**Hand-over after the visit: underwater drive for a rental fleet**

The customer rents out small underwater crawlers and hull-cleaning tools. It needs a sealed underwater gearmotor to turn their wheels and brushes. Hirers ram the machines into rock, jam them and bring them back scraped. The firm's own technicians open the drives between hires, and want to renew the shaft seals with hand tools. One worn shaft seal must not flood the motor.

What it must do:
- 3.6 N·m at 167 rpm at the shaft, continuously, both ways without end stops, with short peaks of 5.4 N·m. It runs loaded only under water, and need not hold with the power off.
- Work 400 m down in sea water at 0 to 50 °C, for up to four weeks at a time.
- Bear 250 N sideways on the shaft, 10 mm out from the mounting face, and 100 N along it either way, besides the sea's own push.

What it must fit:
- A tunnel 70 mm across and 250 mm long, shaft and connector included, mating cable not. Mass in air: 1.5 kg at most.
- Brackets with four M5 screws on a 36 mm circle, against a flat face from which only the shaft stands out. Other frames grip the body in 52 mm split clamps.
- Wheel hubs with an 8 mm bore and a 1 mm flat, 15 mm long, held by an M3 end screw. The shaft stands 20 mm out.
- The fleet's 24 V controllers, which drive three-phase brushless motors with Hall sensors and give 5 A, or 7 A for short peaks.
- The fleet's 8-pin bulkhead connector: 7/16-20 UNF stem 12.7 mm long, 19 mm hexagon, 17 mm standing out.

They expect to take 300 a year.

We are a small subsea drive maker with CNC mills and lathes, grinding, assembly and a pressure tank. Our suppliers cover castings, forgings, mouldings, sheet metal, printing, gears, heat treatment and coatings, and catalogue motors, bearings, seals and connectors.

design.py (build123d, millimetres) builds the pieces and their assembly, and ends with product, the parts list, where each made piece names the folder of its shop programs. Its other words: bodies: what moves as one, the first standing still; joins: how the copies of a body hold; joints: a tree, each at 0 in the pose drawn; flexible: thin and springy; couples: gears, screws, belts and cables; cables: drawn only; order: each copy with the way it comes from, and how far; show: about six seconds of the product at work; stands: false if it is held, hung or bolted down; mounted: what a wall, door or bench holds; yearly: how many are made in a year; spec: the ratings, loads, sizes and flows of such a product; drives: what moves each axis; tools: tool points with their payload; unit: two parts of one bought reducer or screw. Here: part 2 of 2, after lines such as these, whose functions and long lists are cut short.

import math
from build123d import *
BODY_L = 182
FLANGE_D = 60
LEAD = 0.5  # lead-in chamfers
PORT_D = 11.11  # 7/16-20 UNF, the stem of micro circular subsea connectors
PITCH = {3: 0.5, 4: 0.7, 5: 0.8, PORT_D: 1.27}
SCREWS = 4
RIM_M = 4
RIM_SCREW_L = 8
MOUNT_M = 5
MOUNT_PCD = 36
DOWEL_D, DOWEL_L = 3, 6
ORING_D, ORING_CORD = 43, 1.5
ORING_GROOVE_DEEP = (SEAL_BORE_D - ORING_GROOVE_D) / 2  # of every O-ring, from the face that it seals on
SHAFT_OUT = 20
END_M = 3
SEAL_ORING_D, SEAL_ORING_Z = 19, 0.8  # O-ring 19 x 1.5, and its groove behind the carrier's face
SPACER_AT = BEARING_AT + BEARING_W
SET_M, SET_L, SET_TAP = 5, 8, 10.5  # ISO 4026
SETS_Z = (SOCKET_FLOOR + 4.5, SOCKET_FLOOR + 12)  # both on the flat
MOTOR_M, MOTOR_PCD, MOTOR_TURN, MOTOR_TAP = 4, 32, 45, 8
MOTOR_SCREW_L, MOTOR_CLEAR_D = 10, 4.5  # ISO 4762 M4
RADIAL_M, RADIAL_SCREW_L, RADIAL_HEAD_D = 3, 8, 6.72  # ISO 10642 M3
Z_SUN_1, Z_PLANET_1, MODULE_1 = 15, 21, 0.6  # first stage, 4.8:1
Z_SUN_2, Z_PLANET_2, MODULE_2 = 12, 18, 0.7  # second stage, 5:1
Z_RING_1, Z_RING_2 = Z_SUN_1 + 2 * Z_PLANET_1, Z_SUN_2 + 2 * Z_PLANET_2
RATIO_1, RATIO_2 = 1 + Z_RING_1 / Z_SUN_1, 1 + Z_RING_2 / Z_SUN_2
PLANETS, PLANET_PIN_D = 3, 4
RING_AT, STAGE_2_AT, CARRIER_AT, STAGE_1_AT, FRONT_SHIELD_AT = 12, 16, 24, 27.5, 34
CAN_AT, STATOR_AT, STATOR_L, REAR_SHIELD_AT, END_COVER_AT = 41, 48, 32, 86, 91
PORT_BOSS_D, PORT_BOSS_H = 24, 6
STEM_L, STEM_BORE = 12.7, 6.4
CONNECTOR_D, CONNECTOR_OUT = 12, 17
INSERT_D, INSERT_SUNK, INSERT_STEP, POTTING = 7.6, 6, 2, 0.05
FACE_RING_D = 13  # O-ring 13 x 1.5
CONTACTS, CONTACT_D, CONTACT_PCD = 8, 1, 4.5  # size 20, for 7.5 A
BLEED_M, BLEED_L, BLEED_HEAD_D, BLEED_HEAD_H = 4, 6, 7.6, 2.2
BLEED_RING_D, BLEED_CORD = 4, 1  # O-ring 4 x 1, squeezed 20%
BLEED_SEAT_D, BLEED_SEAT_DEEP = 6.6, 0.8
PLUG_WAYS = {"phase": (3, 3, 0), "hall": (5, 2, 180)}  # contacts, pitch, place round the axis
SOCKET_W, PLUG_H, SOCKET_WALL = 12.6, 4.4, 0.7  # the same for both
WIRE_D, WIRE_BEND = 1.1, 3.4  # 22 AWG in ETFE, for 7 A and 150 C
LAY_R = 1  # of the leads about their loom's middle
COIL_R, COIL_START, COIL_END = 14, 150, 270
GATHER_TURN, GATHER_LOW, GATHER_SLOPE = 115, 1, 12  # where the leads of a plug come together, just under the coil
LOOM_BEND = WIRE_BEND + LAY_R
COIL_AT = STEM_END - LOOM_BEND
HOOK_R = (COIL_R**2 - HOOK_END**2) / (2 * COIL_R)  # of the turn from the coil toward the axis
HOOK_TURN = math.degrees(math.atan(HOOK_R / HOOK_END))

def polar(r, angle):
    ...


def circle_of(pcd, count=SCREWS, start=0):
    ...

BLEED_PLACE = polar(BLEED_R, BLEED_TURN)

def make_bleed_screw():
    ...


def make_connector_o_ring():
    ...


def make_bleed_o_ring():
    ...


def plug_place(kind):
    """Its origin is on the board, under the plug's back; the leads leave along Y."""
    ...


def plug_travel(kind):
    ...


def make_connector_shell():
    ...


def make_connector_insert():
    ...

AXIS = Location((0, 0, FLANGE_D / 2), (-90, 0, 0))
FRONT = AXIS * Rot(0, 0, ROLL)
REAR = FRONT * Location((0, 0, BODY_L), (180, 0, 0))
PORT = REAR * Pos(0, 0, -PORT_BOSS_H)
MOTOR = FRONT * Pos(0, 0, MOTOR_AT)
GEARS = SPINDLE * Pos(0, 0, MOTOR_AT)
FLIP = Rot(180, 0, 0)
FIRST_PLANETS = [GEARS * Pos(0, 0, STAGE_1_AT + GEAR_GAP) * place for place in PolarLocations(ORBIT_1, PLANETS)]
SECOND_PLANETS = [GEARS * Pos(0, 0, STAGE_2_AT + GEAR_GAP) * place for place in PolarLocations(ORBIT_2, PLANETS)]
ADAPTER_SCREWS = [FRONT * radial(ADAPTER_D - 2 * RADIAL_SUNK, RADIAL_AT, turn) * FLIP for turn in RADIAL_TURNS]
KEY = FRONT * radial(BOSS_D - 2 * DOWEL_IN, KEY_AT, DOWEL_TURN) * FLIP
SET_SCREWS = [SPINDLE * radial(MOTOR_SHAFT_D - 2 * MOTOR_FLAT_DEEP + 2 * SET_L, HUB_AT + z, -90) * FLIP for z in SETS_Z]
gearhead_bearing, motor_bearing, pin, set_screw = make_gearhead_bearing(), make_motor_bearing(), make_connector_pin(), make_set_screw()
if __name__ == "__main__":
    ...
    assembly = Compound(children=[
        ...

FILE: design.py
        PORT * make_connector_shell(),  # Connector shell-1
        PORT * make_connector_insert(),  # Connector insert-1
        *[PORT * Pos(x, y, 0) * pin for x, y in circle_of(CONTACT_PCD, CONTACTS)],  # Connector pin
        PORT * Pos(0, 0, -ORING_GROOVE_DEEP / 2) * make_connector_o_ring(),  # Connector O-ring-1
        REAR * Pos(*BLEED_PLACE, 0) * FLIP * make_bleed_screw(),  # Bleed screw-1
        REAR * Pos(*BLEED_PLACE, BLEED_SEAT_DEEP / 2) * make_bleed_o_ring(),  # Bleed O-ring-1
    ])


def spot(place, x=0, y=0, z=0):
    return [round(v, 3) for v in (place * Pos(x, y, z)).position]


def way(place, x=0, y=0, z=1):
    return [round(v, 4) for v in ((place * Pos(x, y, z)).position - place.position).normalized()]


def copies(name, count, first=1):
    return [f"{name}-{k}" for k in range(first, first + count)]


def thread(male, m, start, end):
    return {"male": male, "d": m, "pitch": PITCH[m], "from": list(start), "to": list(end)}


def bent(place, radius, angle, axis):
    """The place along Y after a bend: to the left about Z, or upward about X."""
    centre, turn = (Pos(-radius, 0, 0), Rot(0, 0, angle)) if axis == "Z" else (Pos(0, 0, radius), Rot(angle, 0, 0))
    return place * centre * turn * centre.inverse()


def lead(kind, k, finish):
    """One lead: out of its plug, up into the loom, round the coil, in to the stem, and along it to its pin."""
    ways, pitch, turn = PLUG_WAYS[kind]
    lays = [polar(LAY_R, 90 - 360 * (n - (ways - 1) / 2) / ways) for n in range(ways)]
    across, up = lays[k]
    contact = sorted(lays).index(lays[k]) - (ways - 1) / 2
    start = FRONT * Rot(0, 0, turn)
    coil = start * Rot(0, 0, COIL_START) * Pos(COIL_R, 0, COIL_AT)
    sweep = COIL_END - HOOK_TURN - COIL_START
    hook = bent(coil, COIL_R, sweep, "Z")
    rise = bent(hook, HOOK_R, 90 + HOOK_TURN, "Z")
    loom = [start * Rot(0, 0, GATHER_TURN) * Pos(COIL_R, 0, COIL_AT - GATHER_LOW) * Rot(GATHER_SLOPE, 0, 0)]
    loom += [bent(coil, COIL_R, sweep * part / 3, "Z") for part in range(3)]
    loom += [bent(hook, HOOK_R, (90 + HOOK_TURN) * part / 3, "Z") for part in range(3)]
    loom += [bent(rise, LOOM_BEND, angle, "X") for angle in (0, 45, 90)]
    pin = start * Rot(0, 0, COIL_END + 360 * (k - (ways - 1) / 2) / CONTACTS) * Pos(CONTACT_PCD / 2, 0, BODY_L + PORT_BOSS_H + INSERT_STEP)
    plug_back = MOTOR * plug_place(kind)
    points = [(spot(plug_back, contact * pitch, 0, PLUG_H / 2), way(plug_back, 0, 1, 0))]
    points += [(spot(place, across, 0, up), way(place, 0, 1, 0)) for place in loom]
    points += [(spot(pin), way(pin))]
    return {"d": WIRE_D, "finish": f"{finish} plastic", "through": [["housing", at, along] for at, along in points]}


GEARMOTOR = "brushless planetary gear motor 42 mm, 24 V, 4.1 A, 63 W, gearbox 24:1, 167 rpm, 3.6 N m, Hall sensors"
CONNECTOR = "subsea bulkhead connector, 8 pins, 7/16-20 UNF stem, 316 stainless, 7.5 A, 60 bar"
GEARMOTOR_PARTS = {  # copies, material, finish, grams
    "Gearhead cover": (1, "aluminium", "aluminium", 40),
    "Gearhead bearing": (2, "bearing steel", "steel", 4),
    "Ring gear": (1, "steel", "blackened steel", 77),
    "Output carrier": (1, "steel", "steel", 34),
    "Second planet": (3, "steel", "steel", 6.4),
    "Middle carrier": (1, "steel", "steel", 23),
    "First planet": (3, "steel", "steel", 5.2),
    "Motor case": (1, "aluminium", "aluminium", 46),
    "Motor bearing": (2, "bearing steel", "steel", 5),
    "Motor stator": (1, "electrical steel", "grey steel", 143),
    "Motor winding": (1, "copper", "copper", 55),
    "Motor rotor": (1, "steel and neodymium magnets", "nickel", 71),
    "Motor end shield": (1, "aluminium", "aluminium", 22),
    "Hall board": (1, "FR4", "green plastic", 3),
    "Hall sensor": (3, "epoxy", "black plastic", 0.01),
    "Phase socket": (1, "PA66", "black plastic", 0.4),
    "Hall socket": (1, "PA66", "white plastic", 0.4),
}
GEARMOTOR_PIECES = {name: {"bought": GEARMOTOR, "material": material, "finish": finish, "grams": grams} for name, (_, material, finish, grams) in GEARMOTOR_PARTS.items()}
GEARMOTOR_PIECES["Gearhead cover"]["threads"] = [thread(False, MOTOR_M, (x, y, 0), (x, y, MOTOR_TAP)) for x, y in circle_of(MOTOR_PCD, start=MOTOR_TURN)]
ANODISED = {"material": "aluminium 6061-T6", "finish": "#47474b anodised aluminium"}
STAINLESS = {"material": "stainless steel 316", "finish": "stainless steel"}
BRONZE = {"material": "phosphor bronze", "finish": "bronze"}
NITRILE = {"material": "rubber NBR", "finish": "black rubber"}
LOCKED = {
    "Coupling hub-1": copies("Set screw", len(SETS_Z)),
    "Gearhead cover-1": copies("Motor screw", SCREWS),
    "Front cap-1": copies("Adapter screw", SCREWS),
    "Housing-1": copies("Rim screw", 2 * SCREWS),
    "Rear cap-1": ["Connector shell-1"],
}
OUT, IN = way(AXIS, z=-1), way(AXIS)
TORQUE, RPM = 3.6, 167  # the seals take up to 0.2 N m of it, at full depth
PEAK = 1.5 * TORQUE  # at 6.2 A, or 6.4 A with the seals' 0.2 N m on top, which the leads and contacts bear; an estimate

product = {
    "name": "Sealed underwater gearmotor",
    "yearly": 300,
    "pieces": {
        "Housing": {"folder": "housing", **ANODISED},
        "Front cap": {"folder": "front_cap", **ANODISED},
        "Rear cap": {"folder": "rear_cap", **ANODISED},
        "Motor adapter": {"folder": "motor_adapter", "material": "aluminium 6061-T6", "finish": "anodised aluminium"},
        "Output shaft": {"folder": "output_shaft", **STAINLESS},
        "Bearing spacer": {"folder": "bearing_spacer", "material": "stainless steel 303", "finish": "stainless steel"},
        "Coupling hub": {"folder": "coupling_hub", "material": "alloy steel 42CrMo4", "finish": "blackened steel"},
        "Coupling slider": {"folder": "coupling_slider", **BRONZE},
        "Backing ring": {"folder": "backing_ring", **BRONZE},
        "Seal carrier": {"folder": "seal_carrier", **BRONZE},
        "Outer spacer": {"folder": "outer_spacer", "material": "aluminium 6061-T6", "finish": "aluminium"},
        "Rim screw": {"bought": f"ISO4762 M{RIM_M}x{RIM_SCREW_L}", **STAINLESS},
        "Motor screw": {"bought": f"ISO4762 M{MOTOR_M}x{MOTOR_SCREW_L}", **STAINLESS},
        "Adapter screw": {"bought": f"ISO10642 M{RADIAL_M}x{RADIAL_SCREW_L}", **STAINLESS},
        "Set screw": {"bought": f"ISO4026 M{SET_M}x{SET_L}", "finish": "blackened steel"},
        "Dowel": {"bought": f"plastic dowel pin {DOWEL_D} x {DOWEL_L}, acetal", "material": "acetal (POM)", "finish": "white plastic", "grams": 0.06},
        "Bearing inner ring": {"bought": "BEARING 6000", "finish": "steel"},
        "Bearing outer ring": {"bought": "BEARING 6000", "finish": "steel"},
        "Shaft circlip": {"bought": "shaft circlip DIN 471 10 x 1, groove 9.6 x 1.1", "material": "spring steel", "finish": "blackened spring steel", "grams": 0.43, "flexible": True},
        "Bore ring": {"bought": "bore circlip DIN 472 26 x 1.2, groove 27.2 x 1.3", "material": "spring steel", "finish": "blackened spring steel", "grams": 1.6, "flexible": True},
        "Cap O-ring": {"bought": f"ORING {ORING_D}x{ORING_CORD}", **NITRILE},
        "Carrier O-ring": {"bought": f"ORING {SEAL_ORING_D}x{ORING_CORD}", **NITRILE},
        "Connector O-ring": {"bought": f"ORING {FACE_RING_D}x{ORING_CORD}", **NITRILE},
        "Bleed screw": {"bought": f"ISO7380 M{BLEED_M}x{BLEED_L}", **STAINLESS},
        "Bleed O-ring": {"bought": f"ORING {BLEED_RING_D}x{BLEED_CORD}", **NITRILE},
        "Shaft seal": {"bought": "X-ring rotary seal 10.2 x 2.62, NBR 80 Shore A, 50 bar", **NITRILE, "grams": 0.3},
        **GEARMOTOR_PIECES,
        "Phase plug": {"bought": "keyed latching crimp plug, 3 ways, 3 mm pitch, 8.5 A", "material": "PA66", "finish": "black plastic", "grams": 0.8},
        "Hall plug": {"bought": "keyed latching crimp plug, 5 ways, 2 mm pitch, 3 A", "material": "PA66", "finish": "white plastic", "grams": 0.5},
        "Loom sleeve": {"bought": "heat-shrink sleeve 4.8/2.4 x 32, polyolefin, 135 C", "material": "polyolefin", "finish": "black plastic", "grams": 0.14, "flexible": True},
        "Connector shell": {"bought": CONNECTOR, **STAINLESS, "grams": 22, "threads": [thread(True, PORT_D, (0, 0, 0), (0, 0, STEM_L))]},
        "Connector insert": {"bought": CONNECTOR, "material": "epoxy", "finish": "black plastic", "grams": 0.5},
        "Connector pin": {"bought": CONNECTOR, "material": "brass", "finish": "gold", "grams": 0.1},
    },
    "bodies": {
        "housing": ["Housing-1"],
        # The slider also floats a few hundredths between tang and dogs as they turn
        "output": ["Output shaft-1", *copies("Bearing inner ring", 2), "Bearing spacer-1", "Shaft circlip-1", "Coupling slider-1", "Coupling hub-1", *copies("Set screw", len(SETS_Z)), "Output carrier-1"],
        "middle carrier": ["Middle carrier-1"],
        "rotor": ["Motor rotor-1"],
        **{f"{stage} planet {k}": [f"{stage.title()} planet-{k}"] for stage in ("first", "second") for k in range(1, PLANETS + 1)},
    },
    "joins": [
        ["Dowel-1", "Housing-1", "press"], ["Dowel-2", "Housing-1", "press"], ["Dowel-3", "Front cap-1", "press"],
        *[[ring, "Output shaft-1", "press"] for ring in copies("Bearing inner ring", 2)],
        ["Bore ring-1", "Front cap-1", "snap"],  # it springs into its groove, and presses on the floor
        ["Phase plug-1", "Phase socket-1", "snap"], ["Hall plug-1", "Hall socket-1", "snap"],
        *[["Connector insert-1", held, "glue"] for held in ("Connector shell-1", *copies("Connector pin", CONTACTS))],  # potted by its maker
        # Every screw but the bleed screw, whose thread must let pressure past, and the connector's stem are locked with medium threadlocker
        *[[screw, tapped, "glue"] for tapped, screws in LOCKED.items() for screw in screws],
    ],
    "joints": [
        {"name": "output", "type": "hinge", "on": "housing", "moves": "output", "at": spot(AXIS, z=SPACER_AT), "axis": IN},
        {"name": "middle carrier", "type": "hinge", "on": "housing", "moves": "middle carrier", "at": spot(GEARS, z=CARRIER_AT), "axis": IN},
        {"name": "rotor", "type": "hinge", "on": "housing", "moves": "rotor", "at": spot(GEARS, z=CAN_AT), "axis": IN},
        *[{"name": f"{stage} planet {k}", "type": "hinge", "on": carrier, "moves": f"{stage} planet {k}", "at": spot(place), "axis": IN}
          for stage, carrier, places in (("first", "middle carrier", FIRST_PLANETS), ("second", "output", SECOND_PLANETS)) for k, place in enumerate(places, 1)],
    ],
    "couples": [
        {"follows": "middle carrier", "drive": "output", "ratio": RATIO_2, "between": ["Middle carrier-1", "Output carrier-1"], "unit": True},
        {"follows": "rotor", "drive": "middle carrier", "ratio": RATIO_1, "between": ["Motor rotor-1", "Middle carrier-1"], "unit": True},
        *[{"follows": f"second planet {k}", "drive": "output", "ratio": -Z_RING_2 / Z_PLANET_2, "between": [f"Second planet-{k}", "Output carrier-1"], "unit": True} for k in range(1, PLANETS + 1)],
        *[{"follows": f"first planet {k}", "drive": "middle carrier", "ratio": -Z_RING_1 / Z_PLANET_1, "between": [f"First planet-{k}", "Middle carrier-1"], "unit": True} for k in range(1, PLANETS + 1)],
    ],
    # The stator turns the rotor, and the rotor the output carrier through both stages
    "drives": [{"joint": "output", "by": ["Motor stator-1", "Output carrier-1"], "rated": TORQUE, "peak": PEAK, "speed": 6 * RPM, "brake": False}],
    "tools": [{"on": "Output shaft-1", "at": spot(AXIS, z=-10), "payload_kg": 25.5}],  # the rated side load, 250 N at 10 mm from the face, as a weight
    # Supply: 24 V, 4.1 A rated, from the user's sensored controller, which holds the fuse, limits the peak to 6.4 A and stops the drive by cutting its power.
    # Windings U, V, W: the controller's bridge, connector pins 1 to 3, three 22 AWG leads, phase plug.
    # Hall rail: 5 V, 30 mA from the controller, pins 4 and 5, Hall plug. Hall signals A, B, C: Hall plug, pins 6 to 8, the controller's inputs.
    # There is no brake, fan or stop button, and no lead crosses a joint.
    "cables": [
        *[lead("phase", k, finish) for k, finish in enumerate(("yellow", "red", "black"))],
        *[lead("hall", k, finish) for k, finish in enumerate(("orange", "grey", "blue", "green", "white"))],
    ],
    "order": [
        {"put": ["Housing-1"]},
        {"put": ["Dowel-1"], "from": OUT, "travel": 10},
        {"put": ["Dowel-2"], "from": IN, "travel": 10},
        {"group": "cartridge", "steps": [
            {"put": ["Front cap-1"]},
            {"put": ["Dowel-3"], "from": way(KEY), "travel": 15},
            # The O-rings are stretched into their grooves
            {"put": ["Cap O-ring-1"], "from": IN, "travel": 35},
            {"put": ["Cap O-ring-2"], "from": IN, "travel": 35},
            {"put": ["Shaft seal-1"], "from": IN, "travel": 40},
            {"put": ["Backing ring-1"], "from": IN, "travel": 40},
            {"group": "second seal", "steps": [
                {"put": ["Seal carrier-1"]},
                {"put": ["Carrier O-ring-1"], "from": OUT, "travel": 10},
                {"put": ["Shaft seal-2"], "from": OUT, "travel": 10},
            ]},
            {"put": ["@second seal"], "from": IN, "travel": 40},
            {"group": "spindle", "steps": [
                {"put": ["Output shaft-1"]},
                {"put": ["Bearing inner ring-1", "Bearing outer ring-1"], "from": IN, "travel": 35},
                {"put": ["Bearing spacer-1"], "from": IN, "travel": 25},
                {"put": ["Outer spacer-1"], "from": IN, "travel": 25},
                {"put": ["Bearing inner ring-2", "Bearing outer ring-2"], "from": IN, "travel": 20},
                {"put": ["Shaft circlip-1"], "from": IN, "travel": 15},
            ]},
            {"put": ["@spindle"], "from": IN, "travel": 60},
            {"put": ["Bore ring-1"], "from": IN, "travel": 15},
            {"put": ["Coupling slider-1"], "from": IN, "travel": 10},
            {"group": "drive", "steps": [
                {"put": [copy for name, (count, *_) in GEARMOTOR_PARTS.items() for copy in copies(name, count)]},
                {"put": ["Coupling hub-1"], "from": OUT, "travel": 20},
                {"put": copies("Set screw", len(SETS_Z)), "from": way(SET_SCREWS[0]), "travel": 15},
                {"put": ["Motor adapter-1"], "from": OUT, "travel": 40},
                {"put": copies("Motor screw", SCREWS), "from": OUT, "travel": 60},
            ]},
            # The shaft's flat and one dog are turned toward the sight hole, which sets dogs and notches in line
            {"put": ["@drive"], "from": IN, "travel": 30},
            *[{"put": [f"Adapter screw-{k}"], "from": way(place), "travel": 15} for k, place in enumerate(ADAPTER_SCREWS, 1)],
        ]},
        {"put": ["@cartridge"], "from": OUT, "travel": 170},
        {"put": copies("Rim screw", SCREWS), "from": OUT, "travel": 20},
        {"group": "rear end", "steps": [
            {"put": ["Rear cap-1"]},
            {"put": ["Cap O-ring-3"], "from": OUT, "travel": 15},
            {"put": ["Cap O-ring-4"], "from": OUT, "travel": 15},
            {"put": ["Bleed O-ring-1"], "from": IN, "travel": 15},
            {"put": ["Bleed screw-1"], "from": IN, "travel": 15},
            {"group": "connector", "steps": [
                {"put": ["Connector shell-1", "Connector insert-1", *copies("Connector pin", CONTACTS)]},
                {"put": ["Connector O-ring-1"], "from": OUT, "travel": 15},
            ]},
            {"put": ["@connector"], "from": IN, "travel": 20},
        ]},
        # Once the leads are through the port, they get their sleeves and plugs; the cap is held beside the mouth while these go in
        *[{"put": [f"{kind.title()} plug-1"], "path": [[(plug_travel(kind) + LEAD) * v for v in way(MOTOR * plug_place(kind), 0, 1, 0)], [25 * v for v in IN]]} for kind in PLUG_WAYS],
        {"put": copies("Loom sleeve", len(PLUG_WAYS)), "from": IN, "travel": 15},
        {"put": ["@rear end"], "from": IN, "travel": 25},
        {"put": copies("Rim screw", SCREWS, SCREWS + 1), "from": IN, "travel": 20},
    ],
    "show": [
        {"move": {"output": 90}, "seconds": 1},
        {"move": {"output": 810}, "seconds": 2.5, "steady": True},
        {"move": {"output": 0}, "seconds": 2.5},
    ],
    "stands": False,
    "mounted": ["Front cap-1"],
    "spec": {
        "grams": 1350,
        "size": [BODY_L + SHAFT_OUT + PORT_BOSS_H + CONNECTOR_OUT, FLANGE_D, FLANGE_D],
        "volts": 24, "watts": 98, "ip": 68,
        "mates": [["Front cap-1", f"PCD {MOUNT_PCD}"], ["Front cap-1", f"M{MOUNT_M}"], ["Output shaft-1", f"M{END_M}"]],
        "loads": [
            {"on": "Output shaft-1", "newtons": 250, "way": [0, 0, -1], "at": spot(AXIS, z=-10)},
            {"on": "Output shaft-1", "newtons": 415, "way": IN, "at": spot(AXIS, z=-SHAFT_OUT)},  # 100 N of service load and 315 N of sea pressure
            {"joint": "output", "newton_metres": PEAK},
            {"in": "Housing-1", "bar": 40},  # the sea at 400 m presses from outside, not from inside
        ],
    },
}
